An integrator that equips electronics lines needs a SCARA glue dispensing workstation with a turntable. An operator at the front loads and unloads display panels while the arm lays a bead on another panel. The bead must follow each panel's real edge, even if the panel lies a little loose. The arm must also clean its needle, check its position and weigh a dose without help.

Each workstation goes to one customer's site, where the panel may differ and equipment is added. The site's own light curtain or gate guards the open cell. With no guard connected, neither arm nor table may move, and the table may turn only while both of the operator's hands are known to be clear. Set-up needs a VESA 100 screen and a keyboard that can be pushed aside.

The maker builds special machines. Two fitters assemble every workstation, and tooling for this product may cost EUR 10,000 in all.

| Target or limit | Value |
|---|---|
| Volume | 60 a year |
| Cost to make | EUR 15,000 at most |
| Panel | 131.4 × 71.4 × 3 mm, 45 g |
| Panels on the table | at least 6 |
| Table step | 1 s at most |
| Loading height | 650 to 800 mm |
| Tool load on the arm | 3 kg |
| Bead speed | up to 500 mm/s |
| Needle repeatability | 0.02 mm |
| Glue | 130 ml cartridge, 42 mm across; Luer needle |
| Width without screen and keyboard | 1,200 mm at most |
| Doorway to roll through | 900 mm |
| Mass | 200 kg at most |
| Supply | 220 V, 1.8 kW; air 4 to 8 bar, G1/4 |
| Duty | 16 h a day, indoors, 10 to 35 °C |
| Emergency stop | ISO 13850 |

---

**What the use asks of the machine**

The panels are light, so speed and position set the loads. I size the arm to reach 500 mm/s in 0.1 s, which is 5 m/s², with 3 kg on the tool. The doorway limits the depth, and the mass limit rules out heavy plate.

**Decisions**

1. **Eight nests on a 620 mm disc.** A nest for this panel is 160 × 95 mm. With eight on a radius of 218 mm, neighbouring inner corners stay 18 mm apart. Ten would overlap at that radius, and a larger disc would need a deeper cell. Each nest is a separate phenolic block on two pins and two M5 screws, so another panel needs only new blocks. The second pin sits in a slot and only sets the angle.

2. **A cam indexer turns the disc.** A direct-drive servo table could stop anywhere, but it needs another servo drive. The cost aim favours an eight-stop indexer with a plain AC gearmotor. At 70 rpm and 1:1, a step takes 60/70 = 0.86 s. The disc and nests have about 0.75 kg m². With 45° covered in 0.64 s, a smooth cam peaks near 10.5 rad/s², or 8 N m against 40 N m rated. The unit is sealed and oil-filled for two-shift duty.

3. **The indexer hangs under a 12 mm aluminium deck.** This puts the panel's seat at 707 + 14 = 721 mm. Steel of equal bending stiffness would be 8.3 mm thick and weigh 52 kg; the aluminium deck weighs 26 kg.

4. **A bolted frame of 40 × 80 slot profile.** A welded frame has fewer joints, but the integrator would have to drill it for each addition. Slots take hammer nuts anywhere. The deck overhangs the frame by 90 mm at the front, so the button bodies hang clear of the front rail.

5. **The arm stands behind the disc on a 132 mm riser.** The riser's tube clears the disc's edge by 16 mm. The base begins at 752 mm, above the nests' tops at 727 mm. Glue is laid at the right-hand nest, whose farthest panel corner is 517 mm from the shoulder. Links of 335 and 215 mm reach 550 mm. With the needle's 46 mm offset turned outward, the quill needs only about 471 mm.

6. **Strain wave gears at shoulder and elbow.** One arc minute of play in a planetary gear would move the tool by 0.16 mm at 550 mm, eight times the repeatability asked. Both gears are size 20, with their own crossed roller bearings.

7. **One hollow ball screw spline lifts and rolls the tool.** Separate slide and roll units would put more mass at the link's end. The 12 mm bore also carries the glue tube, so the cartridge can ride on top and the valve below. The lift servo has a brake: 0.32 × 30/16 × 2π/0.02 m = 188 N against 35 N of weight. The roll has no brake, so its friction must hold 35 N × 0.02 m/2π = 0.11 N m, or the quill screws itself down with the power off; this is to be tested. A sinking needle can hurt a hand, and this need is missed until the roll servo gets the lift's brake too: through the 12:1 belts it holds 0.32 × 12 = 3.8 N m. The brake makes that servo 40 mm taller, up to 8 mm under the brake release button. So the leads above it need a new path, the button's lead needs room, and the plug plate needs a new outline, to pass down over the brake's plug.

| Axis | Needed (estimated masses, without rotors) | Rated / peak |
|---|---|---|
| Shoulder | 2.6 kg m² × 9.1 rad/s² = 24 N m | 44 / 96 N m |
| Elbow | 0.28 kg m² × 23 rad/s² = 6.5 N m | 24 / 72 N m |
| Lift | 3.6 kg × (9.8 + 5) m/s² = 53 N | 150 / 450 N |
| Roll | 0.01 kg m² × 200 rad/s² = 2 N m | 3.4 / 10 N m |

   The roll belt pulls 10 N m / 33.4 mm = 300 N at peak, so it is a 5M belt 15 mm wide.

8. **Cast links, printed cover.** Base and both links are sand-cast A356. Die-casting dies and an injection mould for the cover don't fit EUR 10,000 of tooling. The hollow inner link carries about 36 N m beside its core openings. On some 12,000 mm³ of section modulus that is 3 MPa, so stiffness governs. The cover is nylon with a 3 mm wall.

9. **A camera beside the needle finds the panel.** The nest leaves 0.6 mm of total play, and the camera corrects for it. The needle aligner, purge cup and dose scale stand to the right, with their tops at 721 to 727 mm, close to panel height.

10. **A spring shuts the glue valve.** At 4 bar the 18 mm piston gives about 95 N. The spring needs 57 N at full stroke and holds the stem shut with 44 N when air fails. A screw sets the lift from 0 to 2 mm.

11. **Arm and table need the guard; the table also needs both hands.** The site's guard plugs in under the floor, and its relay blocks arm and table when open or absent. The table's safe torque off also needs both red buttons held. The emergency stop brakes the drives, shuts the glue valve and vents the cartridge, then drops both contactors after 0.5 s.

12. **Leads that follow the arm.** A conduit arches from base to cover, long enough for the stretched arm. Its plugs part under the cover's top plate. The head's leads coil round the quill, which allows ±400° of roll. The cartridge's air enters through a swivel on the quill's axis.

**Making 60 a year**

- Profiles: sawn, drilled and tapped.
- Deck, plates, doors and panels: laser-cut, and bent where needed. No press tools are needed, and holes can change with an order.
- Riser: welded, then faced at both ends, so welding distortion doesn't tilt the arm.
- Castings: seats, joint faces and holes are machined; the rest stays as cast. The spline nut's seat and the upper nut housing's register are bored from one zero.
- Hub, quill pulleys and most valve parts: turned and milled.
- Bought: indexer, gearmotor, servos, gears, screw spline, belts, controller, switchgear, optics and monitor.

**Assembly by two fitters**

1. Join the lower rails and posts, then fit feet and casters.
2. Fit floor, controller, PC and the wired electrical plate while the top is open.
3. Slide in the upper side rails. Build the other upper rails, deck and table drive aside. They weigh about 60 kg and go on by hoist.
4. Fit riser, service stand, hub, disc and nests.
5. Build the arm base. Build the outer link's two small servos, countershaft and belts on one plate on the bench, and lower it in.
6. Pass the quill through both nuts before screwing the upper housing down, so that it lines them up.
7. Join the links; plug in the outer link's leads, then fit cover, cartridge holder and head.
8. Fit panels, doors and console. Finish the wiring, test earth and stops, and calibrate camera to needle.

For service, the cover lifts off over the cartridge holder. Once quill and upper nut housing are out, the plate with both small servos comes out whole.

**Check against the brief**

- Volume: not shown. No process needs press or injection tools, but 60 a year leave two fitters 52/60 = 0.87 weeks for each; their hours must be worked out.
- Cost: not costed; parts and hours must be priced against EUR 15,000 before release. The cam indexer, plain gearmotor, sheet parts and printed cover serve it.
- Tooling: not costed; the three castings need patterns and core boxes, whose quotes must fit EUR 10,000.
- Two fitters: they need a hoist for the deck; hours to be tested.
- Panel: met, with 0.6 mm of play.
- Panels on the table: met, 8.
- Table step: 0.86 s at full motor speed; with starting and braking, to be tested.
- Loading height: met, 721 mm.
- Tool load: met by the drives; bearing life to be tested.
- Bead speed: met by the joints. The elbow needs about 208°/s at the far corner and has 660°/s. Bead quality is to be tested.
- Repeatability, edge finding and needle care: to be tested.
- Cartridge and needle: met; the 42 mm cartridge sits in a 42.6 mm bore, the needle on a male Luer cone.
- Screen and keyboard: met; the screen's plate has 100 × 100 mm holes, and both swing on jointed arms.
- Width: met, 1,080 mm from the left hinges to the console post's bracket, with the console's arms taken off.
- Doorway: met, 830 mm deep, with the console taken off its post and the button bar removed.
- Mass: not shown; the parts drawn come to 193 kg by estimate. Doors, front panel, recess boxes, apron and mullions are aluminium, at a higher price: in steel they would weigh 17 kg × (1 − 2.7/7.85) = 11 kg more. So is the floor, 3 mm thick to be as stiff as 2 mm of steel, which would weigh 9.7 − 5.0 = 4.7 kg more. With all of these in steel the workstation would come to 209 kg, 9 kg over the limit. The leads, conduit and air tubes aren't in these sums. The 7 kg still free are for them, the roll brake and the button bar, to be weighed. If they need more, the 26 kg deck or the 24 kg arm controller must get lighter.
- Supply: 1,000 W of motors and 240 W at 24 V leave room for losses within 1.8 kW, to be tested. The air inlet is G1/4, and 4 bar opens the valve with 95 N against 57 N; the air parts' rating for 8 bar is to be checked.
- Duty and temperature: to be tested; two door fans cool the cabinet.
- Guard interlock: met in the circuit; to be proved on site. Loading while the arm glues stays open: a curtain in front of the loading nest stops the arm at each reach. The integrator must be asked to guard between nest and arm.
- Hands clear: not met. The red buttons are 514 mm apart between centres, which one arm's hand and elbow can span, and 75 mm from the disc's edge. They must move to a removable bar in front of the deck, with its own emergency stop, at least 550 mm between them and a distance to the disc worked out from its measured stopping time. Loading then takes a longer reach: at 1.6 m/s for a hand, each 0.1 s of stopping adds 160 mm, so the reach to the nests is to be tested.
- Emergency stop: designed as category 1, to be tested. It still lacks the yellow background of ISO 13850. The start buttons must change from red to white, as IEC 60204-1 bars red for starting.

Trade-offs that I accept:

- The full 180 mm lift is free only beside the table.
- The ring light passes the base only when turned toward the elbow.
- The arm's stop pins must be renewed after a full-speed hit. Whether pins, threads and gears withstand it is still to be calculated.
- Another number of stops needs another indexer.

I haven't yet drawn the roll brake (with the leads' new path and the plug plate's new outline), the button bar, the white start buttons or the emergency stop's yellow background in the model that follows. I won't release it without all of them: they protect the operator.

design.py (build123d, millimetres) builds the pieces and their assembly, and ends with product, the parts list, where each made piece names the folder of its shop programs. Its other words: bodies: what moves as one, the first standing still; joins: how the copies of a body hold; joints: a tree, each at 0 in the pose drawn; after: joints that move first; holds_by: the pair that keeps a setting, or hand, or load; stops: copies that meet at the end of a range; couples: gears, screws, belts and cables; springs: their two ends; cables: drawn only; order: each copy with the way it comes from, and how far; show: about six seconds of the product at work; yearly: how many are made in a year; spec: the ratings, loads, sizes and flows of such a product; drives: what moves each axis; tools: tool points with their payload; tolerances: datums, sizes and fits that matter, by piece. Part 1 of 6:

FILE: design.py
"""SCARA glue dispensing workstation with an eight-station indexing table."""

import math
from functools import cache

from build123d import *


# ---------------------------------------------------------------- standards

PITCH = {3: 0.5, 4: 0.7, 5: 0.8, 6: 1, 8: 1.25, 10: 1.5, 12: 1.75, 16: 2}
CLEARANCE = {3: 3.4, 4: 4.5, 5: 5.5, 6: 6.6, 8: 9}
CAP_HEAD = {3: (5.5, 2.5), 4: (7, 3), 5: (8.5, 4), 6: (10, 5), 8: (13, 6), 10: (16, 8)}  # across, key
BUTTON_HEAD = {3: (5.7, 2), 4: (7.6, 2.5), 5: (9.5, 3), 6: (10.5, 4), 8: (14, 5)}
COUNTERBORE = {3: 6.5, 4: 8, 5: 10, 6: 11, 8: 15}
SUNK_HEAD = 2.24  # ISO 10642 head, in diameters
CLINCH_HOLE, STUD_HOLE = {4: 5.4, 5: 6.4}, 5
BELT_GROOVE, GROOVE_FLANK = {3: (0.95, 1.25, 0.3), 5: (1.6, 2.15, 0.48)}, 6  # ISO 13050 H3M and H5M: root radius, depth, tip radius; the flanks open by this angle
PIN_GRIP, PIN_SEAT = 5.98, 6.03  # press and slip fit of a 6 mm dowel
PIN_LENGTH, PIN_SLOT, PIN_ROOM = 20, (2, 6.05), 1  # the dowel; travel and width of a slot for it; room beyond its end
SLIT = 1.5
BARB_END = 10
FACE_RING, FACE_GLAND = 1.5, 1.15  # an O-ring's cord, and the depth of its recess
SLIP = 0.04  # play of a pilot, taken off the shaft
LEAD_IN = 0.5
SHEET = 1.5
UP = (Align.CENTER, Align.CENTER, Align.MIN)
DOWN = (Align.CENTER, Align.CENTER, Align.MAX)
PX, NX, PY, NY, PZ, NZ = (1, 0, 0), (-1, 0, 0), (0, 1, 0), (0, -1, 0), (0, 0, 1), (0, 0, -1)
FLIP = Rot(180, 0, 0)


def at(x, y, z, way=PZ, x_dir=None):
    """A place whose z axis points along way."""
    return Plane((x, y, z), x_dir or (PY if way[0] else PX), way).location


def corners(x, y):
    return [(sx * x, sy * y) for sx in (1, -1) for sy in (1, -1)]


def polar(radius, angle, centre=(0, 0)):
    return centre[0] + radius * math.cos(math.radians(angle)), centre[1] + radius * math.sin(math.radians(angle))


def circle(diameter, count, start=0, centre=(0, 0)):
    return [polar(diameter / 2, start + 360 * k / count, centre) for k in range(count)]


def on(points, z, way=PZ):
    """Places on the level z."""
    return [at(x, y, z, way) for x, y in points]


# ---------------------------------------------------------------- features: each works on the open BuildPart, at its Locations


def drill(diameter, depth):
    Cylinder(diameter / 2, depth, align=DOWN, mode=Mode.SUBTRACT)


def tap(size, depth, pitch=None):
    """A blind thread, with its core hole three pitches deeper."""
    pitch = pitch or PITCH[size]
    drill(size, depth)
    drill(round(size - pitch + 0.001, 1), depth + 3 * pitch)


def chamfer_mouth(diameter, size=LEAD_IN):
    Cone(diameter / 2, diameter / 2 + size, size, align=DOWN, mode=Mode.SUBTRACT)


def seat(diameter, depth):
    """A bore that centres something, with its lead-in."""
    drill(diameter, depth)
    chamfer_mouth(diameter)


def counterbore(size, depth, sink):
    drill(CLEARANCE[size], depth)
    drill(COUNTERBORE[size], sink)


def countersink(size, depth):
    drill(CLEARANCE[size], depth)
    chamfer_mouth(CLEARANCE[size], (SUNK_HEAD * size - CLEARANCE[size]) / 2)


def block(x0, x1, y0, y1, z0, z1, mode=Mode.ADD):
    with Locations((x0, y0, z0)):
        Box(x1 - x0, y1 - y0, z1 - z0, align=Align.MIN, mode=mode)


def rod(diameter, z0, z1, mode=Mode.ADD):
    with Locations((0, 0, z0)):
        Cylinder(diameter / 2, z1 - z0, align=UP, mode=mode)


def slab(width, height, radius, z0, z1, centre=(0, 0), mode=Mode.ADD):
    """A rounded rectangle from z0 to z1."""
    with BuildSketch(Plane.XY.offset(z0)) as outline:
        with Locations(centre):
            RectangleRounded(width, height, radius)
    extrude(outline.sketch, z1 - z0, mode=mode)


def pin_slot(pin, first, z0, z1):
    """A slot that points at the first pin or pilot: its own pin only clocks, whatever the distance between the two."""
    with BuildSketch(Plane.XY.offset(z0)) as outline:
        with Locations(pin):
            SlotCenterToCenter(*PIN_SLOT, rotation=math.degrees(math.atan2(pin[1] - first[1], pin[0] - first[0])))
    extrude(outline.sketch, z1 - z0, mode=Mode.SUBTRACT)


def hexagon(across_flats, z0, z1, mode=Mode.ADD):
    with BuildSketch(Plane.XY.offset(z0)) as outline:
        RegularPolygon(across_flats / 2, 6, major_radius=False)
    extrude(outline.sketch, z1 - z0, mode=mode)


def turned(*profile, mode=Mode.ADD):
    """Revolves (diameter, z) corners about z; a third number chamfers that corner."""
    points = []
    for k, (diameter, z, *edge) in enumerate(profile):
        here = Vector(diameter / 2, z)
        if edge:
            for other in (profile[k - 1], profile[(k + 1) % len(profile)]):
                points.append(here + (Vector(other[0] / 2, other[1]) - here).normalized() * edge[0])
        else:
            points.append(here)
    with BuildSketch(Plane.XZ) as section:
        with BuildLine():
            Polyline(*points, close=True)
        make_face()
    revolve(section.sketch, Axis.Z, mode=mode)


def flange(corner, outward, rising, width, height, thickness=SHEET, ears=0.0):
    """A leg bent square at a radius of one thickness. corner: the middle of the sharp outside edge; ears widen the leg beyond its bend."""
    plane = Plane(corner, outward, Vector(outward).cross(Vector(rising)))
    reach = 2 * thickness
    with BuildSketch(plane) as bend:
        with Locations((-reach, reach)):
            Circle(reach)
            Circle(thickness, mode=Mode.SUBTRACT)
        Rectangle(reach, reach, align=(Align.MAX, Align.MIN), mode=Mode.INTERSECT)
    extrude(bend.sketch, width / 2, both=True)
    with BuildSketch(plane) as leg:
        with Locations((0, reach)):
            Rectangle(thickness, height - reach, align=(Align.MAX, Align.MIN))
    extrude(leg.sketch, width / 2 + ears, both=True)


def pan(width, height, depth, centre=(0, 0), rising=PZ, thickness=SHEET):
    """A sheet with its outer face on z = 0 and all four edges bent toward rising."""
    x, y = centre
    inner_w, inner_h = width - 4 * thickness, height - 4 * thickness
    block(x - inner_w / 2, x + inner_w / 2, y - inner_h / 2, y + inner_h / 2, *sorted((0, rising[2] * thickness)))
    for side in (1, -1):
        flange((x + side * width / 2, y, 0), (side, 0, 0), rising, inner_h, depth, thickness, ears=thickness - 0.3)
        flange((x, y + side * height / 2, 0), (0, side, 0), rising, inner_w, depth, thickness, ears=thickness - 0.3)


# ---------------------------------------------------------------- standard parts


@cache
def make_screw(code):
    """ISO 4762, 7380, 10642 or 4026, by its order code."""
    standard, size = code.split(" M")
    d, length = map(int, size.split("x"))
    tip = [(0, -length), (d, -length, 0.1 * d)]
    with BuildPart() as screw:
        if standard == "ISO4762":
            (head, key), top = CAP_HEAD[d], d
            turned(*tip, (d, 0), (head, 0), (head, top, 0.08 * d), (0, top))
        elif standard == "ISO7380":
            (head, key), top = BUTTON_HEAD[d], 0.55 * d
            turned(*tip, (d, 0), (head, 0), (head, 0.15 * top), (0.85 * head, 0.5 * top), (key * 1.25, top), (0, top))
        elif standard == "ISO10642":
            key, top = BUTTON_HEAD[d][1], 0
            turned(*tip, (d, (1 - SUNK_HEAD) * d / 2), (SUNK_HEAD * d, 0), (0, 0))
        else:
            key, top = d / 2, 0
            turned(*tip, (d, 0), (0, 0))
        hexagon(key, top - 0.35 * d, top, Mode.SUBTRACT)
    return screw.part


@cache
def make_nut(size, across_flats, height):
    with BuildPart() as nut:
        hexagon(across_flats, 0, height)
        rod(size, 0, height, Mode.SUBTRACT)
    return nut.part


@cache
def make_ring(bore, outside, height):
    """A washer, seal, buffer or bearing ring standing on z = 0."""
    with BuildPart() as ring:
        turned((bore, 0), (outside, 0), (outside, height), (bore, height))
    return ring.part


@cache
def make_o_ring(bore, cord):
    with BuildPart() as ring:
        Torus((bore + cord) / 2, cord / 2)
    return ring.part


@cache
def make_dowel(diameter, length):
    with BuildPart() as dowel:
        turned((0, 0), (diameter, 0, 0.1 * diameter), (diameter, length, 0.1 * diameter), (0, length))
    return dowel.part


@cache
def make_clinch_nut(size):
    body = {4: 7.9, 5: 8.7}[size]
    with BuildPart() as nut:
        turned((size, -0.9), (CLINCH_HOLE[size], -0.9), (CLINCH_HOLE[size], 0), (body, 0), (body, 2), (size, 2))
    return nut.part


@cache
def make_insert(size, length):
    with BuildPart() as insert:
        turned((size, -length), (size + 1, -length), (size + 1, 0), (size, 0))
    return insert.part


@cache
def make_hammer_nut(size):
    """For an 8 mm slot, which runs along x; z = 0 bears under the lips."""
    with BuildPart() as nut:
        slab(7.9, 16, 2, -4.5, 0)
        drill(size, 4.5)
    return nut.part


@cache
def make_spacer(size, across_flats, length, stud):
    """A hexagon spacer with a stud below and a tapped hole above."""
    with BuildPart() as spacer:
        hexagon(across_flats, 0, length)
        rod(size, -stud, 0)
        rod(size, length - 10, length, Mode.SUBTRACT)
    return spacer.part


@cache
def make_fitting(thread, stud, across, length, bore):
    """A push-in fitting, plug or button with its threaded stud below z = 0."""
    with BuildPart() as fitting:
        hexagon(across, 0, 0.3 * length)
        turned((0, -stud), (thread, -stud), (thread, 0), (across - 0.5, 0), (across - 0.5, length, 0.6), (0, length))
        if bore:
            rod(bore, -stud, length, Mode.SUBTRACT)
    return fitting.part


def make_bulkhead():
    """A push-in fitting with a barb for the tube behind its plate."""
    with BuildPart() as fitting:
        add(make_fitting(5, 3.5, 9, 9, 2.5))
        turned((1.6, -BARB_END), (2.2, -BARB_END), (2.8, -7), (2.4, -7), (2.4, -4.5), (4, -4.5), (4, -3.5), (1.6, -3.5))
    return fitting.part


def pitch_diameter(teeth, pitch=3):
    return teeth * pitch / math.pi


def tip_diameter(teeth, pitch=3):
    return round(pitch_diameter(teeth, pitch) - {3: 0.76, 5: 1.14}[pitch], 2)


def belt_centres(length, teeth_a, teeth_b, pitch=3):
    """The distance between two pulleys that a stock belt of that length gives."""
    free = length - (teeth_a + teeth_b) * pitch / 2
    step = pitch_diameter(teeth_a - teeth_b, pitch)
    return round((free + math.sqrt(free**2 - 2 * step**2)) / 4, 2)


@cache
def tooth_outline(teeth, pitch=3):
    """An HTD pulley's rim: round roots, open flanks and rounded tips; a groove lies on +x."""
    (root, depth, edge), tip = BELT_GROOVE[pitch], tip_diameter(teeth, pitch) / 2
    foot = polar(root, 90 + GROOVE_FLANK, (tip - depth + root, 0))
    mouth = polar(depth, GROOVE_FLANK, foot)
    with BuildSketch(mode=Mode.PRIVATE) as groove:
        with BuildLine():
            ThreePointArc(foot, (tip - depth, 0), (foot[0], -foot[1]))
            Polyline(foot, mouth, (mouth[0], -mouth[1]), (foot[0], -foot[1]))
        make_face()
    with BuildSketch(mode=Mode.PRIVATE) as rim:
        Circle(tip)
        with PolarLocations(0, teeth):
            add(groove.sketch, mode=Mode.SUBTRACT)
        fillet(rim.vertices().filter_by(lambda v: math.hypot(v.X, v.Y) > tip - 0.01), edge)
    return rim.sketch


def toothed_rim(teeth, width, pitch=3):
    extrude(Pos(0, 0, -width / 2) * tooth_outline(teeth, pitch), width, dir=PZ)


def set_screw_level(width, hub):
    return width / 2 + 1 + hub / 2 if hub else 0


@cache
def make_pulley(teeth, bore, width, hub, pitch=3, keyed=False):
    """A stock flanged pulley: teeth about z = 0, a hub above them, an M4 set screw toward +x."""
    tip, half = tip_diameter(teeth, pitch), width / 2
    with BuildPart() as pulley:
        toothed_rim(teeth, width, pitch)
        rod(tip + 3.5, -half - 1, -half)
        rod(tip + 3.5, half, half + 1)
        rod(bore + 10, half, half + 1 + hub)
        rod(bore, -half - 1, half + 1 + hub, Mode.SUBTRACT)
        with Locations(at(0, 0, set_screw_level(width, hub), NX)):
            drill(4, tip)
        if keyed:
            block(-2.52, 2.52, 0, bore / 2 + 2.3, -half - 1, half + 1 + hub, Mode.SUBTRACT)
    return pulley.part


@cache
def make_belt(teeth_a, teeth_b, centres, width, pitch=3):
    """A closed belt from a pulley at the origin to one on +x; its teeth are left out."""
    a, b = tip_diameter(teeth_a, pitch) / 2, tip_diameter(teeth_b, pitch) / 2
    wrap = math.degrees(math.acos((a - b) / centres))
    with BuildPart() as belt:
        with BuildSketch():
            for grow, mode in ((0.4 * pitch, Mode.ADD), (0, Mode.SUBTRACT)):
                with BuildLine():
                    first = ThreePointArc(polar(a + grow, wrap), (-a - grow, 0), polar(a + grow, -wrap))
                    second = ThreePointArc(polar(b + grow, -wrap, (centres, 0)), (centres + b + grow, 0), polar(b + grow, wrap, (centres, 0)))
                    Line(first @ 1, second @ 0)
                    Line(second @ 1, first @ 0)
                make_face(mode=mode)
        extrude(amount=width / 2, both=True)
    return belt.part


# ---------------------------------------------------------------- frame and deck

WIDTH, DEPTH = 1000, 730
FRAME_Z0, FRAME_Z1 = 100, 608
CELL = 40  # stock 40 x 80 profile with 8 mm slots
SLOT, SLOT_LIP, SLOT_DEPTH, CORE_HOLE, KEY_HOLE = 8.2, 3, 12.5, 6.8, 7.5
POST_X, POST_Y, SIDE_X = WIDTH / 2 - CELL, DEPTH / 2 - CELL / 2, WIDTH / 2 - CELL / 2
HALF_LONG, HALF_SHORT = WIDTH / 2 - 2 * CELL, DEPTH / 2 - CELL
POST_LENGTH = FRAME_Z1 - FRAME_Z0
RAIL_Z = (FRAME_Z0 + CELL, FRAME_Z1 - CELL)
OPENING_Z0, OPENING_Z1 = FRAME_Z0 + 2 * CELL, FRAME_Z1 - 2 * CELL
OPENING_Z, OPENING_H = (OPENING_Z0 + OPENING_Z1) / 2, OPENING_Z1 - OPENING_Z0
CROSS_X = 125  # cross members
GROMMET_HOLE, GROMMET_GRIP = 12, 0.5
RAIL_CABLE_X = 290  # button leads pass the front rail here
CORES = (-CELL / 2, CELL / 2)

CORNER_PLATE = (175, 80, 10)
FOOT_IN = 49  # the stem passes inside the corner
CASTER_IN = (140, 40)  # the wheel swivels clear of a raised foot

DECK_T, DECK_FRONT, DECK_CORNER = 12, -455, 35
DECK_Z = FRAME_Z1 + DECK_T
DECK_RAIL_SCREWS = [(x, y) for x in (CROSS_X, -CROSS_X) for y in (-188, 130)]
DECK_REAR_SCREWS = [(x, POST_Y) for x in (45, -45)]  # under the riser: they hold the deck down against the arm
DECK_EARTH = (200, -40)
DECK_POST_SCREWS = corners(SIDE_X, POST_Y)
DECK_SPARE_HOLES = [(x, y) for x in (-465, -407) for y in (-85, -157)] + [(0, -322), (0, -370)]
ARM_CABLE_WAY, CONSOLE_CABLE_WAY = (-204, 263), (445, -253)
BUTTON_Y, BUTTON_X, BUTTON_HOLE = -418, (257, 327), 22.5
BUTTONS = [(side * x, BUTTON_Y) for side in (1, -1) for x in BUTTON_X]
BUTTON_NOTCH, BUTTON_RELIEF, BUTTON_PANEL, BUTTON_THREAD = (3.2, 13), 44, 5, 13  # IEC 60947-5-1 D22 with its key notch, for panels of 1 to 6

TABLE = (0, -131)
SHOULDER = (0, 265)
INDEXER_SCREWS = [(x, y) for x in (70, -70) for y in (-60, 110)]  # from the table's axis
INDEXER_PINS, RISER_PINS = [(70, 25), (-70, 25)], [(55, 0), (-55, 0)]
INDEXER_PIN_RISE, RISER_PIN_RISE = 6, PIN_LENGTH - DECK_T  # the pins stand so far out of indexer and deck
RISER_SCREW = 82
STAND, STAND_SCREWS, STAND_CABLE_WAY = (340, 155), corners(63, 70), (36, 14)
HOME_SENSOR, SENSOR_CABLE_WAY = (17, 8), (17, 63)
SENSOR_FEET = [(-7, 18), (7, 18)]


def moved(points, centre):
    return [(x + centre[0], y + centre[1]) for x, y in points]


DECK_PINS, DECK_PIN_SEATS, DECK_PIN_DEPTH = moved(RISER_PINS, SHOULDER), moved(INDEXER_PINS, TABLE), INDEXER_PIN_RISE + PIN_ROOM


@cache
def profile_section():
    slot = [(SLOT / 2, 0), (SLOT / 2, -SLOT_LIP), (11.5, -SLOT_LIP), (11.5, -6.5), (5.5, -SLOT_DEPTH)]
    middle = [(12.5, 5.5), (6.5, 11.5), (6.5, 18)]
    middle += [(-x, y) for x, y in reversed(middle)]
    with BuildSketch() as section:
        RectangleRounded(2 * CELL, CELL, 2)
        faces = [Pos(x, side * CELL / 2) * Rot(0, 0, 90 - side * 90) for x in CORES for side in (1, -1)]
        with Locations(*faces, Pos(CELL, 0) * Rot(0, 0, -90), Pos(-CELL, 0) * Rot(0, 0, 90)):
            Polygon(*[(-x, y) for x, y in slot], *reversed(slot), align=None, mode=Mode.SUBTRACT)
        Polygon(*middle, *[(-x, -y) for x, y in middle], align=None, mode=Mode.SUBTRACT)
        with Locations(*corners(CELL - 4.2, CELL / 2 - 4.2)):
            RectangleRounded(4.6, 4.6, 1, mode=Mode.SUBTRACT)
        with Locations(*[(x, 0) for x in CORES]):
            Circle(CORE_HOLE / 2, mode=Mode.SUBTRACT)
    return section.sketch


def tapped_profile(length, thread):
    extrude(profile_section(), length)
    with Locations(*[at(x, 0, z, way) for x in CORES for z, way in ((0, NZ), (length, PZ))]):
        drill(8, thread)


POST_KEY_Z = [z - FRAME_Z0 + core for z in RAIL_Z for core in CORES]
POST_THREAD, RAIL_THREAD = 15, 22


def make_post():
    with BuildPart() as post:
        tapped_profile(POST_LENGTH, POST_THREAD)
        with Locations(*[at(CELL, 0, z, PX) for z in POST_KEY_Z]):  # the key reaches the rail screws through these
            drill(KEY_HOLE, 2 * CELL)
        with Locations(*[at(CELL / 2, CELL / 2, z, PY) for z in POST_KEY_Z]):
            drill(KEY_HOLE, CELL)
    return post.part


LONG_RAIL_HOLES = [(x, HALF_LONG + s * CROSS_X) for x in CORES for s in (1, -1)] + [(CELL / 2, HALF_LONG + s * RAIL_CABLE_X) for s in (1, -1)]


def make_long_rail():
    with BuildPart() as rail:
        tapped_profile(2 * HALF_LONG, RAIL_THREAD)
        with Locations(*[at(x, CELL / 2, z, PY) for x, z in LONG_RAIL_HOLES]):
            drill(KEY_HOLE, CELL)
    return rail.part


def make_grommet(hole, bore, length):
    """A rubber sleeve, or without a bore a plug, that is pushed into its hole."""
    with BuildPart() as grommet:
        turned((bore, -length), (hole + GROMMET_GRIP, -length, 0.5), (hole + GROMMET_GRIP, 0), (hole + 4, 0), (hole + 4, 1.5, 0.5), (bore, 1.5))
    return grommet.part


def make_short_rail():
    with BuildPart() as rail:
        tapped_profile(2 * HALF_SHORT, RAIL_THREAD)
    return rail.part


def make_corner_plate():
    """The cabinet's corner is the origin; the plate is turned over for the other hand."""
    length, width, thick = CORNER_PLATE
    with BuildPart() as plate:
        slab(length, width, 2, -thick / 2, thick / 2, (length / 2, width / 2))
        with Locations(*on([(CELL + core, CELL / 2) for core in CORES], thick / 2)):
            drill(CLEARANCE[8], thick)
        with Locations((FOOT_IN, FOOT_IN, thick / 2)):
            drill(16, thick)
        with Locations((*CASTER_IN, thick / 2)):
            drill(12, thick)
    return plate.part


def make_foot():
    with BuildPart() as foot:
        turned((0, 0), (68, 0, 2), (68, 17), (54, 27), (26, 31), (16, 31), (16, 130, 1), (0, 130))
        hexagon(22, 30, 39)
    return foot.part


CASTER_TRAIL, CASTER_AXLE, CASTER_WHEEL = 24, -58, 58


def make_caster_fork():
    with BuildPart() as fork:
        turned((0, -18), (46, -18), (46, -8, 3), (24, -8), (24, 0), (12, 0), (12, 10, 1), (0, 10))
        for side in (1, -1):
            with BuildSketch(Plane.XZ.offset(side * 15.5)):
                Polygon((-16, -16), (-16, -28), (CASTER_TRAIL - 6, CASTER_AXLE - 8), (CASTER_TRAIL + 9, CASTER_AXLE - 8), (CASTER_TRAIL + 9, CASTER_AXLE + 8), (16, -16), align=None)
            extrude(amount=1.5, both=True)
        with Locations(at(CASTER_TRAIL, 0, CASTER_AXLE, PY)):
            rod(8, -20, 20)
        block(-44, -14, -15, 15, -30, -26)  # brake pedal
        block(-44, -40, -15, 15, -46, -26)
    return fork.part


def make_caster_wheel():
    with BuildPart() as wheel:
        rod(CASTER_WHEEL, -13, 13)
        fillet(wheel.edges().filter_by(GeomType.CIRCLE), 7)
        rod(8.1, -13, 13, Mode.SUBTRACT)
    return wheel.part


def make_deck():
    with BuildPart() as deck:
        with BuildSketch() as outline:
            with Locations((0, DECK_FRONT)):
                Rectangle(WIDTH, DEPTH / 2 - DECK_FRONT, align=(Align.CENTER, Align.MIN))
            front, rear = outline.vertices().group_by(Axis.Y)
            fillet(front, DECK_CORNER)
            fillet(outline.vertices().group_by(Axis.Y)[-1], 2)
            with Locations(TABLE):
                Circle(56, mode=Mode.SUBTRACT)
            with Locations(ARM_CABLE_WAY):
                RectangleRounded(68, 116, 6, mode=Mode.SUBTRACT)
            with Locations(CONSOLE_CABLE_WAY):
                RectangleRounded(24, 40, 6, mode=Mode.SUBTRACT)
            with Locations(*BUTTONS):
                Circle(BUTTON_HOLE / 2, mode=Mode.SUBTRACT)
                Rectangle(*BUTTON_NOTCH, align=(Align.CENTER, Align.MIN), mode=Mode.SUBTRACT)
        extrude(amount=-DECK_T)
        with Locations(*on(BUTTONS, -DECK_T, NZ)):
            drill(BUTTON_RELIEF, DECK_T - BUTTON_PANEL)
        with Locations(*DECK_PINS):
            drill(PIN_GRIP, DECK_T)
        with Locations(at(*DECK_PIN_SEATS[0], -DECK_T, NZ)):  # a hole and a slot take the indexer's pins from below
            drill(PIN_SEAT, DECK_PIN_DEPTH)
        pin_slot(DECK_PIN_SEATS[1], DECK_PIN_SEATS[0], -DECK_T, DECK_PIN_DEPTH - DECK_T)
        with Locations(*DECK_POST_SCREWS, *moved(INDEXER_SCREWS, TABLE)):
            countersink(8, DECK_T)
        with Locations(*DECK_RAIL_SCREWS, *DECK_REAR_SCREWS):
            countersink(6, DECK_T)
        with Locations(*moved(corners(RISER_SCREW, RISER_SCREW), SHOULDER)):
            drill(8, DECK_T)
        with Locations(*DECK_SPARE_HOLES, DECK_EARTH, *moved(STAND_SCREWS, STAND)):
            drill(5, DECK_T)
        with Locations(*moved(SENSOR_FEET, HOME_SENSOR)):
            drill(4, DECK_T)
        with Locations(SENSOR_CABLE_WAY, *moved([STAND_CABLE_WAY], STAND)):  # sensor leads
            drill(GROMMET_HOLE, DECK_T)
    return deck.part


def button_body(*head):
    """A 22 mm operator with its key and contact block."""
    turned((0, -50), (19, -50), (19, -BUTTON_THREAD), (22, -BUTTON_THREAD), (22, 0), (27, 0), *head)
    block(-1.5, 1.5, 0, BUTTON_NOTCH[1] - 0.3, -1.5, 0)


def make_button():
    with BuildPart() as button:
        button_body((27, 17, 1.5), (21, 17), (21, 18), (0, 18))
    return button.part


def make_stop_button():
    with BuildPart() as button:
        button_body((27, 10, 1), (19, 10), (19, 17), (30, 17), (30, 24), (22, 28), (0, 29))
    return button.part


# ---------------------------------------------------------------- front: apron, panel and what its recesses hold

APRON_HALF, APRON_OUT, APRON_H, APRON_TAB = 430, 85, 70, (34, 36)
APRON_SCREW = (POST_X - CELL / 2, 18)
PANEL_GAP, PANEL_FLANGE, PANEL_SCREW_X = 1.5, 30, 90
PANEL_SHIM = 1  # panel and mullions stand on the lower rail, and are shimmed to the upper one
PANEL_H = OPENING_H - PANEL_SHIM
AIR_RECESS = (-282, 351, 182, 216, 12, 73.5)  # x, z, width, height, corner, depth behind the panel
CONTROL_RECESS = (270, 351, 215, 259, 20, 37)
AIR_UNIT, AIR_UNIT_SCREWS, AIR_TUBE_WAY = (0, 26), [(6, 26), (34, 26)], (72, 56)  # in their recess
TOUCH_PANEL, TOUCH_SIZE, TOUCH_SCREWS = (0, 46), (168, 132), corners(77, 59)
ISOLATOR, ISOLATOR_SCREWS = (22, -83), [(-18, 18), (18, -18)]
BREAKER, BREAKER_SCREWS = (-42, -76), [(0, 39), (0, -39)]
PANEL_EARTH = (-88, -45)  # on the back


def make_apron():
    """z = 0 lies on the posts, y = 0 is the lower edge."""
    reach = 2 * SHEET
    tab_w, tab_h = APRON_TAB
    with BuildPart() as apron:
        block(reach - APRON_HALF, APRON_HALF - reach, reach, APRON_H, APRON_OUT - SHEET, APRON_OUT)
        flange((0, 0, APRON_OUT), NY, NZ, 2 * (APRON_HALF - reach), APRON_OUT - 1)
        for side in (1, -1):
            flange((side * APRON_HALF, (APRON_H + reach) / 2, APRON_OUT), (side, 0, 0), NZ, APRON_H - reach, APRON_OUT - reach)
            flange((side * (APRON_HALF - SHEET), reach + tab_h / 2, 0), NZ, (side, 0, 0), tab_h, tab_w)
            with Locations((side * APRON_SCREW[0], APRON_SCREW[1], SHEET)):
                drill(CLEARANCE[5], SHEET)
    return apron.part


def make_front_panel():
    with BuildPart() as panel:
        pan(2 * (HALF_LONG - PANEL_GAP), PANEL_H, PANEL_FLANGE, (0, -PANEL_SHIM / 2), NZ)
        for x, z, width, height, corner, _ in (AIR_RECESS, CONTROL_RECESS):
            slab(width, height, corner, -SHEET, 0, (x, z - OPENING_Z), Mode.SUBTRACT)
        with Locations(*[at(x, y - PANEL_SHIM / 2, -CELL / 2, (0, math.copysign(1, y), 0)) for x, y in corners(PANEL_SCREW_X, PANEL_H / 2)]):
            drill(CLEARANCE[5], SHEET)
    return panel.part


def recess_box(recess):
    pan(recess[2] + 3 * SHEET, recess[3] + 3 * SHEET, recess[5])


def make_air_box():
    with BuildPart() as box:
        recess_box(AIR_RECESS)
        with Locations(*on(moved(AIR_UNIT_SCREWS, AIR_UNIT), SHEET)):
            drill(CLEARANCE[5], SHEET)
        with Locations((*AIR_TUBE_WAY, SHEET)):  # air tube
            drill(GROMMET_HOLE, SHEET)
    return box.part


def make_control_box():
    with BuildPart() as box:
        recess_box(CONTROL_RECESS)
        slab(141, 105, 2, 0, SHEET, TOUCH_PANEL, Mode.SUBTRACT)
        slab(51, 63, 1.5, 0, SHEET, BREAKER, Mode.SUBTRACT)
        with Locations(*on(moved(TOUCH_SCREWS, TOUCH_PANEL) + moved(ISOLATOR_SCREWS, ISOLATOR) + moved(BREAKER_SCREWS, BREAKER), SHEET)):
            drill(CLEARANCE[4], SHEET)
        for centre, diameter in ((ISOLATOR, 12), ((81, -70), 10), ((81, -100), 18)):
            with Locations((*centre, SHEET)):
                drill(diameter, SHEET)
    return box.part


AIR_AXIS, OILER_X = 27, 41  # the bowls stand so far off the wall
DRY_PORT = (24, 22, 15)  # oil-free air leaves between filter and lubricator


def make_air_unit():
    """Filter regulator and lubricator on their bracket, with a G1/4 inlet coupling on the left."""
    with BuildPart() as unit:
        block(-2, 42, -10, 34, 0, 8)
        for x in (0, OILER_X):
            slab(39, 32, 5, 7, AIR_AXIS + 19, (x, 0))
        block(15, 26, -11, 11, 10, AIR_AXIS + 14)
        with Locations(at(0, 0, AIR_AXIS, PY)):
            rod(32, 0, 26)
            rod(26, 26, 52)
        with Locations(at(OILER_X, 0, AIR_AXIS, PY)):
            rod(14, 0, 38)
        with Locations(at(*DRY_PORT, NY)):
            rod(8, 0, DRY_PORT[1])
        with Locations(at(0, 0, AIR_AXIS, PX)):
            rod(13.2, -58, OILER_X + 28)
            rod(20, -46, -26)
            rod(7, -58, OILER_X + 28, Mode.SUBTRACT)
        with Locations(*on(AIR_UNIT_SCREWS, 0, NZ)):
            drill(5, 8)
    return unit.part


def make_air_bowl():
    with BuildPart() as bowl:
        turned((0, -60), (8, -60), (8, -52), (20, -50), (27, -42), (28, -10), (32, -10), (32, 0), (0, 0))
    return bowl.part


def make_air_gauge():
    with BuildPart() as gauge:
        turned((0, 0), (14, 0), (14, 8), (40, 8), (40, 24, 1), (35, 24), (35, 22), (0, 22))
    return gauge.part


def make_gauge_dial():
    with BuildPart() as dial:
        rod(35, 0, 0.8)
        with Locations(Rot(0, 0, 50)):
            block(-3, 13, -0.7, 0.7, 0.8, 1.5)
        with PolarLocations(14.5, 11, -45, 297):
            block(-2, 2, -0.35, 0.35, 0.5, 0.8, Mode.SUBTRACT)
    return dial.part


def make_touch_panel():
    with BuildPart() as panel:
        slab(*TOUCH_SIZE, 6, 0, 8)
        slab(140, 104, 3, -32, 0)
        slab(TOUCH_SIZE[0] - 14, TOUCH_SIZE[1] - 14, 3, 7, 8, mode=Mode.SUBTRACT)
        with Locations(*on(TOUCH_SCREWS, 0, NZ)):
            drill(4, 6.5)
    return panel.part


def make_touch_bezel():
    with BuildPart() as bezel:
        slab(TOUCH_SIZE[0] - 14, TOUCH_SIZE[1] - 14, 3, 0, 1.5)
        slab(103, 78, 1, 0, 1.5, mode=Mode.SUBTRACT)
    return bezel.part


def make_screen(width, height):
    with BuildPart() as screen:
        slab(width, height, 1, 0, 1)
    return screen.part


def make_isolator():
    with BuildPart() as switch:
        slab(46, 46, 3, -55, 0)
        block(-2.5, 2.5, -2.5, 2.5, 0, SHEET + 14)
        with Locations(*ISOLATOR_SCREWS):
            drill(4, 10)
    return switch.part


def make_isolator_plate():
    with BuildPart() as plate:
        slab(54, 54, 3, 0, 6)
        rod(8.4, 0, 6, Mode.SUBTRACT)
        with Locations(*on(ISOLATOR_SCREWS, 6)):
            countersink(4, 6)
    return plate.part


def make_isolator_knob():
    with BuildPart() as knob:
        turned((0, 0), (40, 0), (38, 10, 1.5), (0, 10))
        slab(11, 44, 4, 8, 26, (0, -2))
        block(-2.48, 2.48, -2.48, 2.48, 0, 9, Mode.SUBTRACT)
    return knob.part


def make_main_breaker():
    with BuildPart() as breaker:
        slab(54, 90, 2, -50, 0)
        slab(50, 62, 1.5, 0, 8)
        with Locations(*BREAKER_SCREWS):
            drill(4, 10)
    return breaker.part


def make_breaker_lever():
    with BuildPart() as lever:
        slab(44, 18, 2, 0, 6)
    return lever.part


# ---------------------------------------------------------------- doors: the origin is on the post's edge, x runs to the free edge, z points in

DOOR_GAP, DOOR_DEPTH = 1.5, 10
HINGE_Y, HINGE_LEAF, HINGE_HALF = (-120, 120), 5, 22.5
DOOR_LEAF_SCREWS, FRAME_LEAF_SCREWS = [(17, -13), (17, 13)], [(-CELL / 2, -13), (-CELL / 2, 13)]
PULL_IN, LOCK_IN = 70, 27
FAN, FAN_HOLE, FAN_SIZE, FAN_SCREWS = (83, 94), 105, 120, corners(52.5, 52.5)
MULLION_W, MULLION_DEPTH, KEEPER, LOCK_PLAY = 30, 22, (44, 9, 14), 0.5  # the keeper slot: length, from, to
DOOR_EARTH = (48, 0)


def door_sheet(span):
    width = span - DOOR_GAP - 1
    pan(width, OPENING_H - 2 * DOOR_GAP, DOOR_DEPTH, (DOOR_GAP + width / 2, 0))
    slab(36.2, 62.2, 1.5, 0, SHEET, (span - PULL_IN, 0), Mode.SUBTRACT)
    with Locations((span - LOCK_IN, 0, SHEET)):
        drill(16.2, SHEET)
    with Locations(*[(x, y + hinge, SHEET) for x, y in DOOR_LEAF_SCREWS for hinge in HINGE_Y]):
        drill(CLINCH_HOLE[5], SHEET)


def make_rear_door():
    with BuildPart() as door:
        door_sheet(HALF_LONG)
    return door.part


def make_side_door():
    with BuildPart() as door:
        door_sheet(HALF_SHORT)
    return door.part


def make_fan_door():
    with BuildPart() as door:
        door_sheet(HALF_SHORT)
        with Locations((*FAN, SHEET)):
            drill(FAN_HOLE, SHEET)
        with Locations(*on(moved(FAN_SCREWS, FAN), SHEET)):
            drill(CLEARANCE[4], SHEET)
    return door.part


def make_mullion():
    """A channel behind the meeting edges of two doors: their stop, and the keeper of both locks."""
    half, (length, z0, z1) = PANEL_H / 2, KEEPER
    with BuildPart() as mullion:
        pan(MULLION_W, PANEL_H, MULLION_DEPTH)
        block(-MULLION_W, MULLION_W, -length / 2, length / 2, z0, z1, Mode.SUBTRACT)
        for side in (1, -1):
            with Locations(at(0, side * half, CELL / 2 - DOOR_DEPTH, (0, side, 0))):
                drill(CLEARANCE[5], SHEET)
    return mullion.part


def make_frame_leaf():
    with BuildPart() as leaf:
        block(-28, 0, -HINGE_HALF, HINGE_HALF, -HINGE_LEAF, 0)
        with Locations(at(0, 0, -HINGE_LEAF, PY)):
            rod(2 * HINGE_LEAF - 0.2, -HINGE_HALF, HINGE_HALF)
        block(-5.3, 6, -8, 8, -11, 1, Mode.SUBTRACT)
        with Locations(at(0, 0, -HINGE_LEAF, PY)):
            rod(5, -9, 9)
        with Locations(*on(FRAME_LEAF_SCREWS, -HINGE_LEAF, NZ)):
            countersink(5, HINGE_LEAF)
    return leaf.part


def make_door_leaf():
    with BuildPart() as leaf:
        block(7.2, 25, -HINGE_HALF, HINGE_HALF, -HINGE_LEAF, 0)
        block(0, 8, -7.9, 7.9, -HINGE_LEAF, -0.2)
        with Locations(at(0, 0, -HINGE_LEAF, PY)):
            rod(2 * HINGE_LEAF - 0.2, -7.9, 7.9)
            rod(5.1, -8, 8, Mode.SUBTRACT)
        with Locations(*on(DOOR_LEAF_SCREWS, -HINGE_LEAF, NZ)):
            countersink(5, HINGE_LEAF)
    return leaf.part


def make_pull():
    with BuildPart() as pull:
        slab(52, 78, 3, -5, 0)
        chamfer(pull.edges().group_by(Axis.Z)[0], 2)
        slab(36, 62, 1.5, 0, 14)
        slab(24, 54, 2, -5, 0, mode=Mode.SUBTRACT)
        slab(33, 59, 1, 0, 12.5, mode=Mode.SUBTRACT)
        with BuildSketch(Plane.XZ):  # snap barbs
            for side in (1, -1):
                Polygon(*[(side * 17.5, SHEET), (side * 18.6, SHEET), (side * 17.5, 8)][::side], align=None)
        extrude(amount=8, both=True)
    return pull.part


LOCK_GRIP = DOOR_DEPTH + KEEPER[1] + LOCK_PLAY


def make_lock_barrel():
    with BuildPart() as barrel:
        turned((10, -1.5), (18, -1.5, 0.6), (18, 0), (16, 0), (16, LOCK_GRIP - 0.1), (10, LOCK_GRIP - 0.1))
        rod(12, -1.5, 1, Mode.SUBTRACT)
    return barrel.part


def make_lock_plug():
    with BuildPart() as plug:
        turned((0, -1.5), (11.9, -1.5), (11.9, 0.95), (9.9, 0.95), (9.9, LOCK_GRIP), (0, LOCK_GRIP))
        block(-3, 3, -3, 3, LOCK_GRIP, LOCK_GRIP + 1.9)
        block(-0.8, 0.8, -3.5, 3.5, -1.5, 3, Mode.SUBTRACT)
        with Locations((0, 0, LOCK_GRIP + 1.9)):
            drill(4, 8)
    return plug.part


def make_lock_cam():
    with BuildPart() as cam:
        slab(30, 14, 5, 0, 2, (8, 0))
        block(-3.03, 3.03, -3.03, 3.03, 0, 2, Mode.SUBTRACT)
    return cam.part


def make_fan():
    """Frame, finger guard and motor."""
    with BuildPart() as fan:
        slab(FAN_SIZE, FAN_SIZE, 6, 0, 25)
        rod(FAN_SIZE - 6, 0, 25, Mode.SUBTRACT)
        for z in (0, 23):
            for diameter in (56, 72, 88, 104):
                turned((diameter - 2.5, z), (diameter + 2.5, z), (diameter + 2.5, z + 2), (diameter - 2.5, z + 2))
            block(-58, 58, -2, 2, z, z + 2)
            block(-2, 2, -58, 58, z, z + 2)
            rod(42, z, z + 2)
        rod(8, 0, 25)
        with Locations(*on(FAN_SCREWS, 0, NZ)):
            drill(4, 12)
    return fan.part


def make_impeller():
    with BuildPart() as impeller:
        rod(42, 2.1, 22.9)
        with Locations(*[Pos(0, 0, 12.5) * Rot(0, 0, k * 360 / 7) * Rot(24, 0, 0) for k in range(7)]):
            block(10, 52, -17, 17, -0.7, 0.7)
        rod(8.1, 0, 25, Mode.SUBTRACT)
    return impeller.part


# ---------------------------------------------------------------- inside the cabinet

FLOOR_T, FLOOR_SHEET, FLOOR_LAP = 2, 3, 8  # the steel plate and brackets; the floor itself, in aluminium
FLOOR_Z = OPENING_Z0 + FLOOR_SHEET
FLOOR_SCREWS = corners(CROSS_X, 290)
MAINS_GLAND, GUARD_SOCKET = (390, -200), (412.5, 211)
FLOOR_EARTHS = [(430, -270), (430, 270), (370, 300), (-370, 300), (-432, 270), (-432, -270), (430, -130)]  # one for each door, then the floor's own
PLATE_EARTH, FRAME_EARTH_Y, LUG_T, LUG_REACH = (-205, 50), -110, 1.5, 18
EARTH_WASHER, EARTH_LOCK_WASHER = (5.3, 15, 2), (5.3, 11, 1.2)  # DIN 7349, and DIN 6796 pressed flat: bore, outside, thickness
CONTROLLER, CONTROLLER_SIZE, CONTROLLER_SCREWS = (-190, 55), (440, 400, 250), corners(200, 209)
CONTROLLER_SOCKETS = {name: (50 * k, 195) for k, name in enumerate(("PC", "stop", "PLC", "drive mains", "resolvers", "motors", "logic mains"), -3)} | {"guard": (-100, 160)}
COMPUTER, COMPUTER_SIZE, COMPUTER_SCREWS = (125, 20), (220, 120, 180), corners(90, 69)  # it is turned so that its sockets face the rear doors
COMPUTER_SOCKETS = {"camera": (-36, 158), "PLC": (0, 158), "supply": (36, 158), "controller": (-36, 122), "keyboard": (0, 122), "monitor": (36, 122)}
BOARD_X, BOARD_W, BOARD_H, BOARD_FOOT = 270, 480, 310, 40
BOARD_Y, BOARD_SCREWS = 40, (-200, 0, 200)
DIN_Y, DIN_LENGTH, DIN_SCREWS, DIN_H = (245, 125), 440, (-205, 205), 7.5
# The air valves stand far from the switchgear and exhaust through the floor. name: place, then width, length and height
PNEUMATICS = {"Solenoid valve": ((-380, -212), (42, 56, 40)), "Glue regulator": ((-295, -212), (44, 50, 70)), "Dump valve": ((-210, -212), (42, 56, 40))}
PNEUMATIC_SCREWS, AIR_PORTS, PORT_H = [(-28, 0), (28, 0)], {"in": (-11, 0), "out": (11, 0), "exhaust": (0, -17)}, 12
EXHAUST_WAYS = [(x, y - 63) for (x, y), _ in PNEUMATICS.values()]


def floor_threads():
    feet = [(BOARD_X - BOARD_FOOT / 2 - 2, BOARD_Y + y) for y in BOARD_SCREWS]
    return moved(CONTROLLER_SCREWS, CONTROLLER) + moved([(y, x) for x, y in COMPUTER_SCREWS], COMPUTER) + feet


def pneumatic_threads():
    return [spot for centre, _ in PNEUMATICS.values() for spot in moved(PNEUMATIC_SCREWS, centre)]


def make_floor():
    with BuildPart() as floor:
        with BuildSketch():
            Rectangle(2 * (WIDTH / 2 - CELL + FLOOR_LAP), 2 * (HALF_SHORT - 1))
            Rectangle(2 * (HALF_LONG - 1), 2 * (HALF_SHORT + FLOOR_LAP))
            with Locations(*FLOOR_SCREWS):
                Circle(CLEARANCE[5] / 2, mode=Mode.SUBTRACT)
            with Locations(*floor_threads(), *FLOOR_EARTHS):
                Circle(CLINCH_HOLE[5] / 2, mode=Mode.SUBTRACT)
            with Locations(*pneumatic_threads()):
                Circle(CLINCH_HOLE[4] / 2, mode=Mode.SUBTRACT)
            with Locations(*EXHAUST_WAYS):
                Circle(GROMMET_HOLE / 2, mode=Mode.SUBTRACT)
            with Locations(MAINS_GLAND):
                Circle(16.2 / 2, mode=Mode.SUBTRACT)
            with Locations(GUARD_SOCKET):
                Circle(12.2 / 2, mode=Mode.SUBTRACT)
        extrude(amount=FLOOR_SHEET)
    return floor.part


def make_gland():
    with BuildPart() as gland:
        hexagon(19, 0, 3.5)
        turned((9, -8), (16, -8), (16, 0), (15.2, 0), (15.2, 5.5), (21.2, 5.5), (21.2, 19), (15.2, 25), (9, 25))
        rod(9, 0, 4, Mode.SUBTRACT)
    return gland.part


def make_head_gland():
    """The plugs pass its bore; then a split insert closes round the cord. It is low enough to pass over the inner link."""
    with BuildPart() as gland:
        hexagon(24, 0, 3)
        turned((GUIDE_BORE, -GLAND_STUD), (GLAND_THREAD, -GLAND_STUD), (GLAND_THREAD, 4), (23, 4), (23, GLAND_H, 1.5), (CORD_D, GLAND_H), (CORD_D, 5), (GUIDE_BORE, 5))
        rod(GUIDE_BORE, 0, 4, Mode.SUBTRACT)
    return gland.part


def make_case(size, screws, sockets):
    """The arm controller or the vision PC, on two mounting flanges, with its sockets on -x."""
    length, width, height = size
    with BuildPart() as case:
        slab(length, width, 4, 0, height)
        slab(length, width + 36, 4, 0, 2.5)
        with Locations(*on(screws, 2.5)):
            drill(CLEARANCE[5], 2.5)
        with Locations(*[(0, k * width / 16, 0) for k in range(-6, 7)]):  # vents
            block(-length / 2, 2 - length / 2, -3, 3, 0.15 * height, 0.55 * height, Mode.SUBTRACT)
        with Locations(*[at(-length / 2, y, z, NX) for y, z in sockets.values()]):
            rod(22, 0, 8)
    return case.part


def make_electrical_plate():
    """y = 0 stands on the floor, z = 0 is the face that carries the rails."""
    reach = 2 * FLOOR_T
    with BuildPart() as plate:
        block(reach - BOARD_W / 2, BOARD_W / 2 - reach, reach, BOARD_H, -FLOOR_T, 0)
        flange((0, 0, 0), NY, NZ, BOARD_W - 2 * reach, BOARD_FOOT, FLOOR_T)
        for side in (1, -1):
            flange((side * BOARD_W / 2, (BOARD_H + reach) / 2, 0), (side, 0, 0), NZ, BOARD_H - reach, 25, FLOOR_T)
        with Locations(*[at(x, 0, -BOARD_FOOT / 2 - 2, NY) for x in BOARD_SCREWS]):
            drill(CLEARANCE[5], FLOOR_T)
        with Locations(*electrical_threads()):
            drill(CLINCH_HOLE[4], FLOOR_T)
        with Locations(PLATE_EARTH):
            drill(CLINCH_HOLE[5], FLOOR_T)
    return plate.part


def make_earth_lug():
    """A ring terminal on its toothed washer; the wire leaves toward +x."""
    with BuildPart() as lug:
        rod(10, 0, LUG_T)
        block(0, 11, -2, 2, 0.7, LUG_T)
        with Locations(at(0, 0, 2.7, PX)):
            rod(4.6, 10, LUG_REACH)
        rod(5.3, 0, LUG_T, Mode.SUBTRACT)
    return lug.part


def make_weld_stud():
    with BuildPart() as stud:
        turned((0, 0), (6.5, 0), (6.5, 0.8), (5, 0.8), (5, 10, 0.5), (0, 10))
    return stud.part


def make_clinch_stud():
    """z = 0 is the plate's far face."""
    with BuildPart() as stud:
        turned((0, 0), (5, 0), (5, STUD_LENGTH, 0.5), (0, STUD_LENGTH))
    return stud.part


def electrical_threads():
    return [(x, y) for y in DIN_Y for x in DIN_SCREWS]


def make_din_rail():
    """Top hat rail 35 x 7.5 to EN 60715."""
    half = [(13.5, 0), (13.5, DIN_H - 1), (17.5, DIN_H - 1), (17.5, DIN_H), (12.5, DIN_H), (12.5, 1)]
    with BuildPart() as rail:
        with BuildSketch(Plane.YZ):
            Polygon(*half, *[(-y, z) for y, z in reversed(half)], align=None)
        extrude(amount=DIN_LENGTH / 2, both=True)
        with Locations(*[(x, 0, 1) for x in DIN_SCREWS]):
            drill(CLEARANCE[4], 1)
    return rail.part

def make_module(width, height, depth):
    """Switchgear that clips on a 35 mm rail, with a row of terminals on each shoulder; z = 0 lies on the rail."""
    shoulder = 0.7 * depth
    with BuildPart() as module:
        block(-width / 2, width / 2, -height / 2, height / 2, 0, shoulder)
        block(-width / 2, width / 2, -22.5, 22.5, shoulder, depth)
        with BuildSketch(Plane.YZ):
            for side in (1, -1):
                Polygon(*[(side * y, z) for y, z in [(17.5, 0), (17.5, -1), (16.9, -1), (17.5, -3.5), (18.7, -3.5), (18.7, 0)][::side]], align=None)
        extrude(amount=width / 2 - 2, both=True)
        count = int(width // 9)
        with Locations(*[((k - (count - 1) / 2) * 9, side * (height / 2 - 7), shoulder) for k in range(count) for side in (1, -1)]):
            drill(5, 4)
    return module.part


def make_pneumatic_block(width, height, depth):
    with BuildPart() as unit:
        slab(70, 20, 3, 0, 4)
        slab(width, height, 3, 0, depth)
        with Locations(*on(PNEUMATIC_SCREWS, 4)):
            drill(CLEARANCE[4], 4)
        with Locations(*AIR_PORTS.values()):
            rod(13, depth, depth + PORT_H)
    return unit.part


# ---------------------------------------------------------------- indexing table

STATIONS = 8
DISC_D, DISC_T, DISC_Z, DISC_BORE = 620, 15, 707, 68
DISC_SCREWS, DISC_PIN = circle(102, 8, 22.5), (51, 0)
DISC_ROWS = [(x, y) for x in range(155, 281, 25) for y in (57, -57)]
HOME_DOG, DOG_LENGTH = (HOME_SENSOR[0], 110), 40  # 3 before its sensor at the first station
FIXTURE_R, FIXTURE_SIZE, POCKET, POCKET_DEPTH = 218, (160, 95, 20), (132, 72), 6
POCKET_CORNER, POCKET_LEAD, FINGER_NOTCH = 4.5, 1, (40, 4)
FINGER_ROOM, FINGER_UNDER = (28, 12), 10  # width, depth, and how far it runs under the work's edge
FINGER_ROOMS = [(0, side * (POCKET[1] / 2 - FINGER_UNDER + FIXTURE_SIZE[1] / 4)) for side in (1, -1)]
FIXTURE_SCREWS, FIXTURE_PINS = [(-48, 0), (48, 0)], [(-22, 18), (22, 18)]
TURRET_TOP, TURRET_PILOT, HUB_SCREWS, HUB_FLOOR = 4, 30, circle(44, 6), 14
HUB_PIN, HUB_PIN_RISE = polar(22, 30), 10  # it clocks the hub on the turret
HUB_H = DISC_Z - DISC_T - FRAME_Z1 - TURRET_TOP
HUB_TOP = HUB_H + 8

# The indexer and its drive hang under the deck
INDEXER_HALF, CAM_Y, CAM_Z = 85, 80, -118
DRIVE_PLATE_T, DRIVE_PLATE_SCREWS = 8, corners(35, 38)
TABLE_TEETH, TABLE_BELT, TABLE_SHAFT = 36, 460, 16
TABLE_CENTRES = belt_centres(TABLE_BELT, TABLE_TEETH, TABLE_TEETH, 5)
GEARMOTOR_SCREWS = circle(104, 4, 45)
TABLE_BELT_X, SENSOR_HEIGHT, FLAG_T = 107, 40, 10
GUARD_PILLARS, GUARD_SIZE, PILLAR_H = [(55, 0), (85, 0)], (TABLE_CENTRES + 74, 72, 41), 45
DWELL_SENSOR = 52  # from the camshaft to the sensor's bracket
FLAG_FLAT, CAMSHAFT_FLAT = 22, TABLE_SHAFT / 2 - 0.5  # the flat is a window of 76 degrees in the cam's dwell of 90


def make_disc():
    with BuildPart() as disc:
        turned((DISC_BORE, -DISC_T), (DISC_D, -DISC_T), (DISC_D, 0, 1), (DISC_BORE, 0))
        with Locations(*DISC_SCREWS):
            counterbore(6, DISC_T, 7)
        with Locations(DISC_PIN):
            drill(PIN_SEAT, DISC_T)
        with Locations(HOME_DOG):
            drill(5, DISC_T)
        with PolarLocations(0, STATIONS):
            with Locations(*DISC_ROWS, *moved(FIXTURE_SCREWS, (FIXTURE_R, 0))):
                drill(5, DISC_T)
            with Locations(*moved(FIXTURE_PINS, (FIXTURE_R, 0))):
                drill(PIN_GRIP, DISC_T)
    return disc.part


def make_fixture():
    length, width, height = FIXTURE_SIZE
    floor = height - POCKET_DEPTH
    with BuildPart() as fixture:
        slab(length, width, 2, 0, height)
        slab(*POCKET, POCKET_CORNER, floor, height, mode=Mode.SUBTRACT)
        chamfer(fixture.faces().sort_by(Axis.Z)[-1].inner_wires()[0].edges(), POCKET_LEAD)
        slab(FINGER_NOTCH[0], 2 * width, 5, height - FINGER_NOTCH[1], height, mode=Mode.SUBTRACT)
        for centre in FINGER_ROOMS:
            slab(FINGER_ROOM[0], width / 2, 5, height - FINGER_ROOM[1], height, centre, Mode.SUBTRACT)
        with Locations(*on(FIXTURE_SCREWS, floor)):
            counterbore(5, floor, 6)
        with Locations((*FIXTURE_PINS[0], floor)):
            drill(PIN_SEAT, floor)
        with BuildSketch():  # the second pin only clocks it
            with Locations(FIXTURE_PINS[1]):
                SlotCenterToCenter(2, 6.05)
        extrude(amount=floor, mode=Mode.SUBTRACT)
    return fixture.part


def make_workpiece():
    with BuildPart() as workpiece:
        slab(POCKET[0] - 0.6, POCKET[1] - 0.6, 5, 0, 3)
    return workpiece.part


def make_hub():
    with BuildPart() as hub:
        spigot, top = DISC_BORE - SLIP, HUB_TOP
        turned((TURRET_PILOT, 0, LEAD_IN), (90, 0, 1), (90, HUB_H - 12), (122, HUB_H - 12, 1), (122, HUB_H, 1), (spigot, HUB_H), (spigot, top, 1), (58, top, 1), (58, HUB_FLOOR), (TURRET_PILOT, HUB_FLOOR))
        with Locations(*on(HUB_SCREWS, HUB_FLOOR)):
            drill(CLEARANCE[6], HUB_FLOOR)
        pin_slot(HUB_PIN, (0, 0), 0, HUB_PIN_RISE + PIN_ROOM)
        with Locations(*on(DISC_SCREWS, HUB_H)):
            drill(6, 12)
        with Locations((*DISC_PIN, HUB_H)):
            drill(PIN_GRIP, 12)
    return hub.part


def cam_frame():
    """z runs along the camshaft toward its pulley, x toward the rear."""
    return at(0, CAM_Y, CAM_Z, PX)


def make_indexer_housing():
    with BuildPart() as housing:
        slab(2 * INDEXER_HALF, 200, 8, -168, 0, (0, 25))
        slab(2 * INDEXER_HALF - 36, 172, 8, -154, -24, (0, 25), Mode.SUBTRACT)
        rod(50.1, -160, 0, Mode.SUBTRACT)
        rod(80.2, -10.05, 0, Mode.SUBTRACT)
        with Locations(*INDEXER_SCREWS):
            drill(8, 18)
        with Locations(*INDEXER_PINS):
            drill(PIN_GRIP, PIN_LENGTH - INDEXER_PIN_RISE)
        with Locations(cam_frame()):
            rod(25.1, -INDEXER_HALF, INDEXER_HALF, Mode.SUBTRACT)
            with Locations(*on(DRIVE_PLATE_SCREWS, INDEXER_HALF)):
                drill(8, 15)
            with Locations(*on([(-DWELL_SENSOR - y, x) for x, y in SENSOR_FEET], -INDEXER_HALF, NZ)):
                drill(4, 12)
    return housing.part


def make_indexer_turret():
    with BuildPart() as turret:
        turned((0, -159.95), (50, -159.95), (50, CAM_Z - 15), (72, CAM_Z - 15), (72, CAM_Z + 15), (50, CAM_Z + 15), (50, -10), (80, -10), (80, TURRET_TOP),
               (TURRET_PILOT - SLIP, TURRET_TOP), (TURRET_PILOT - SLIP, TURRET_TOP + 6, 1), (0, TURRET_TOP + 6))
        with Locations(*[Rot(0, 0, k * 360 / STATIONS) * at(0, 0, CAM_Z, PX) for k in range(STATIONS)]):  # cam followers
            rod(19, 30, 50)
            rod(9, 50, 52.2)
        with Locations(*on(HUB_SCREWS, TURRET_TOP)):
            drill(6, 14)
        with Locations((*HUB_PIN, TURRET_TOP)):
            drill(PIN_SEAT, PIN_LENGTH - HUB_PIN_RISE)
    return turret.part
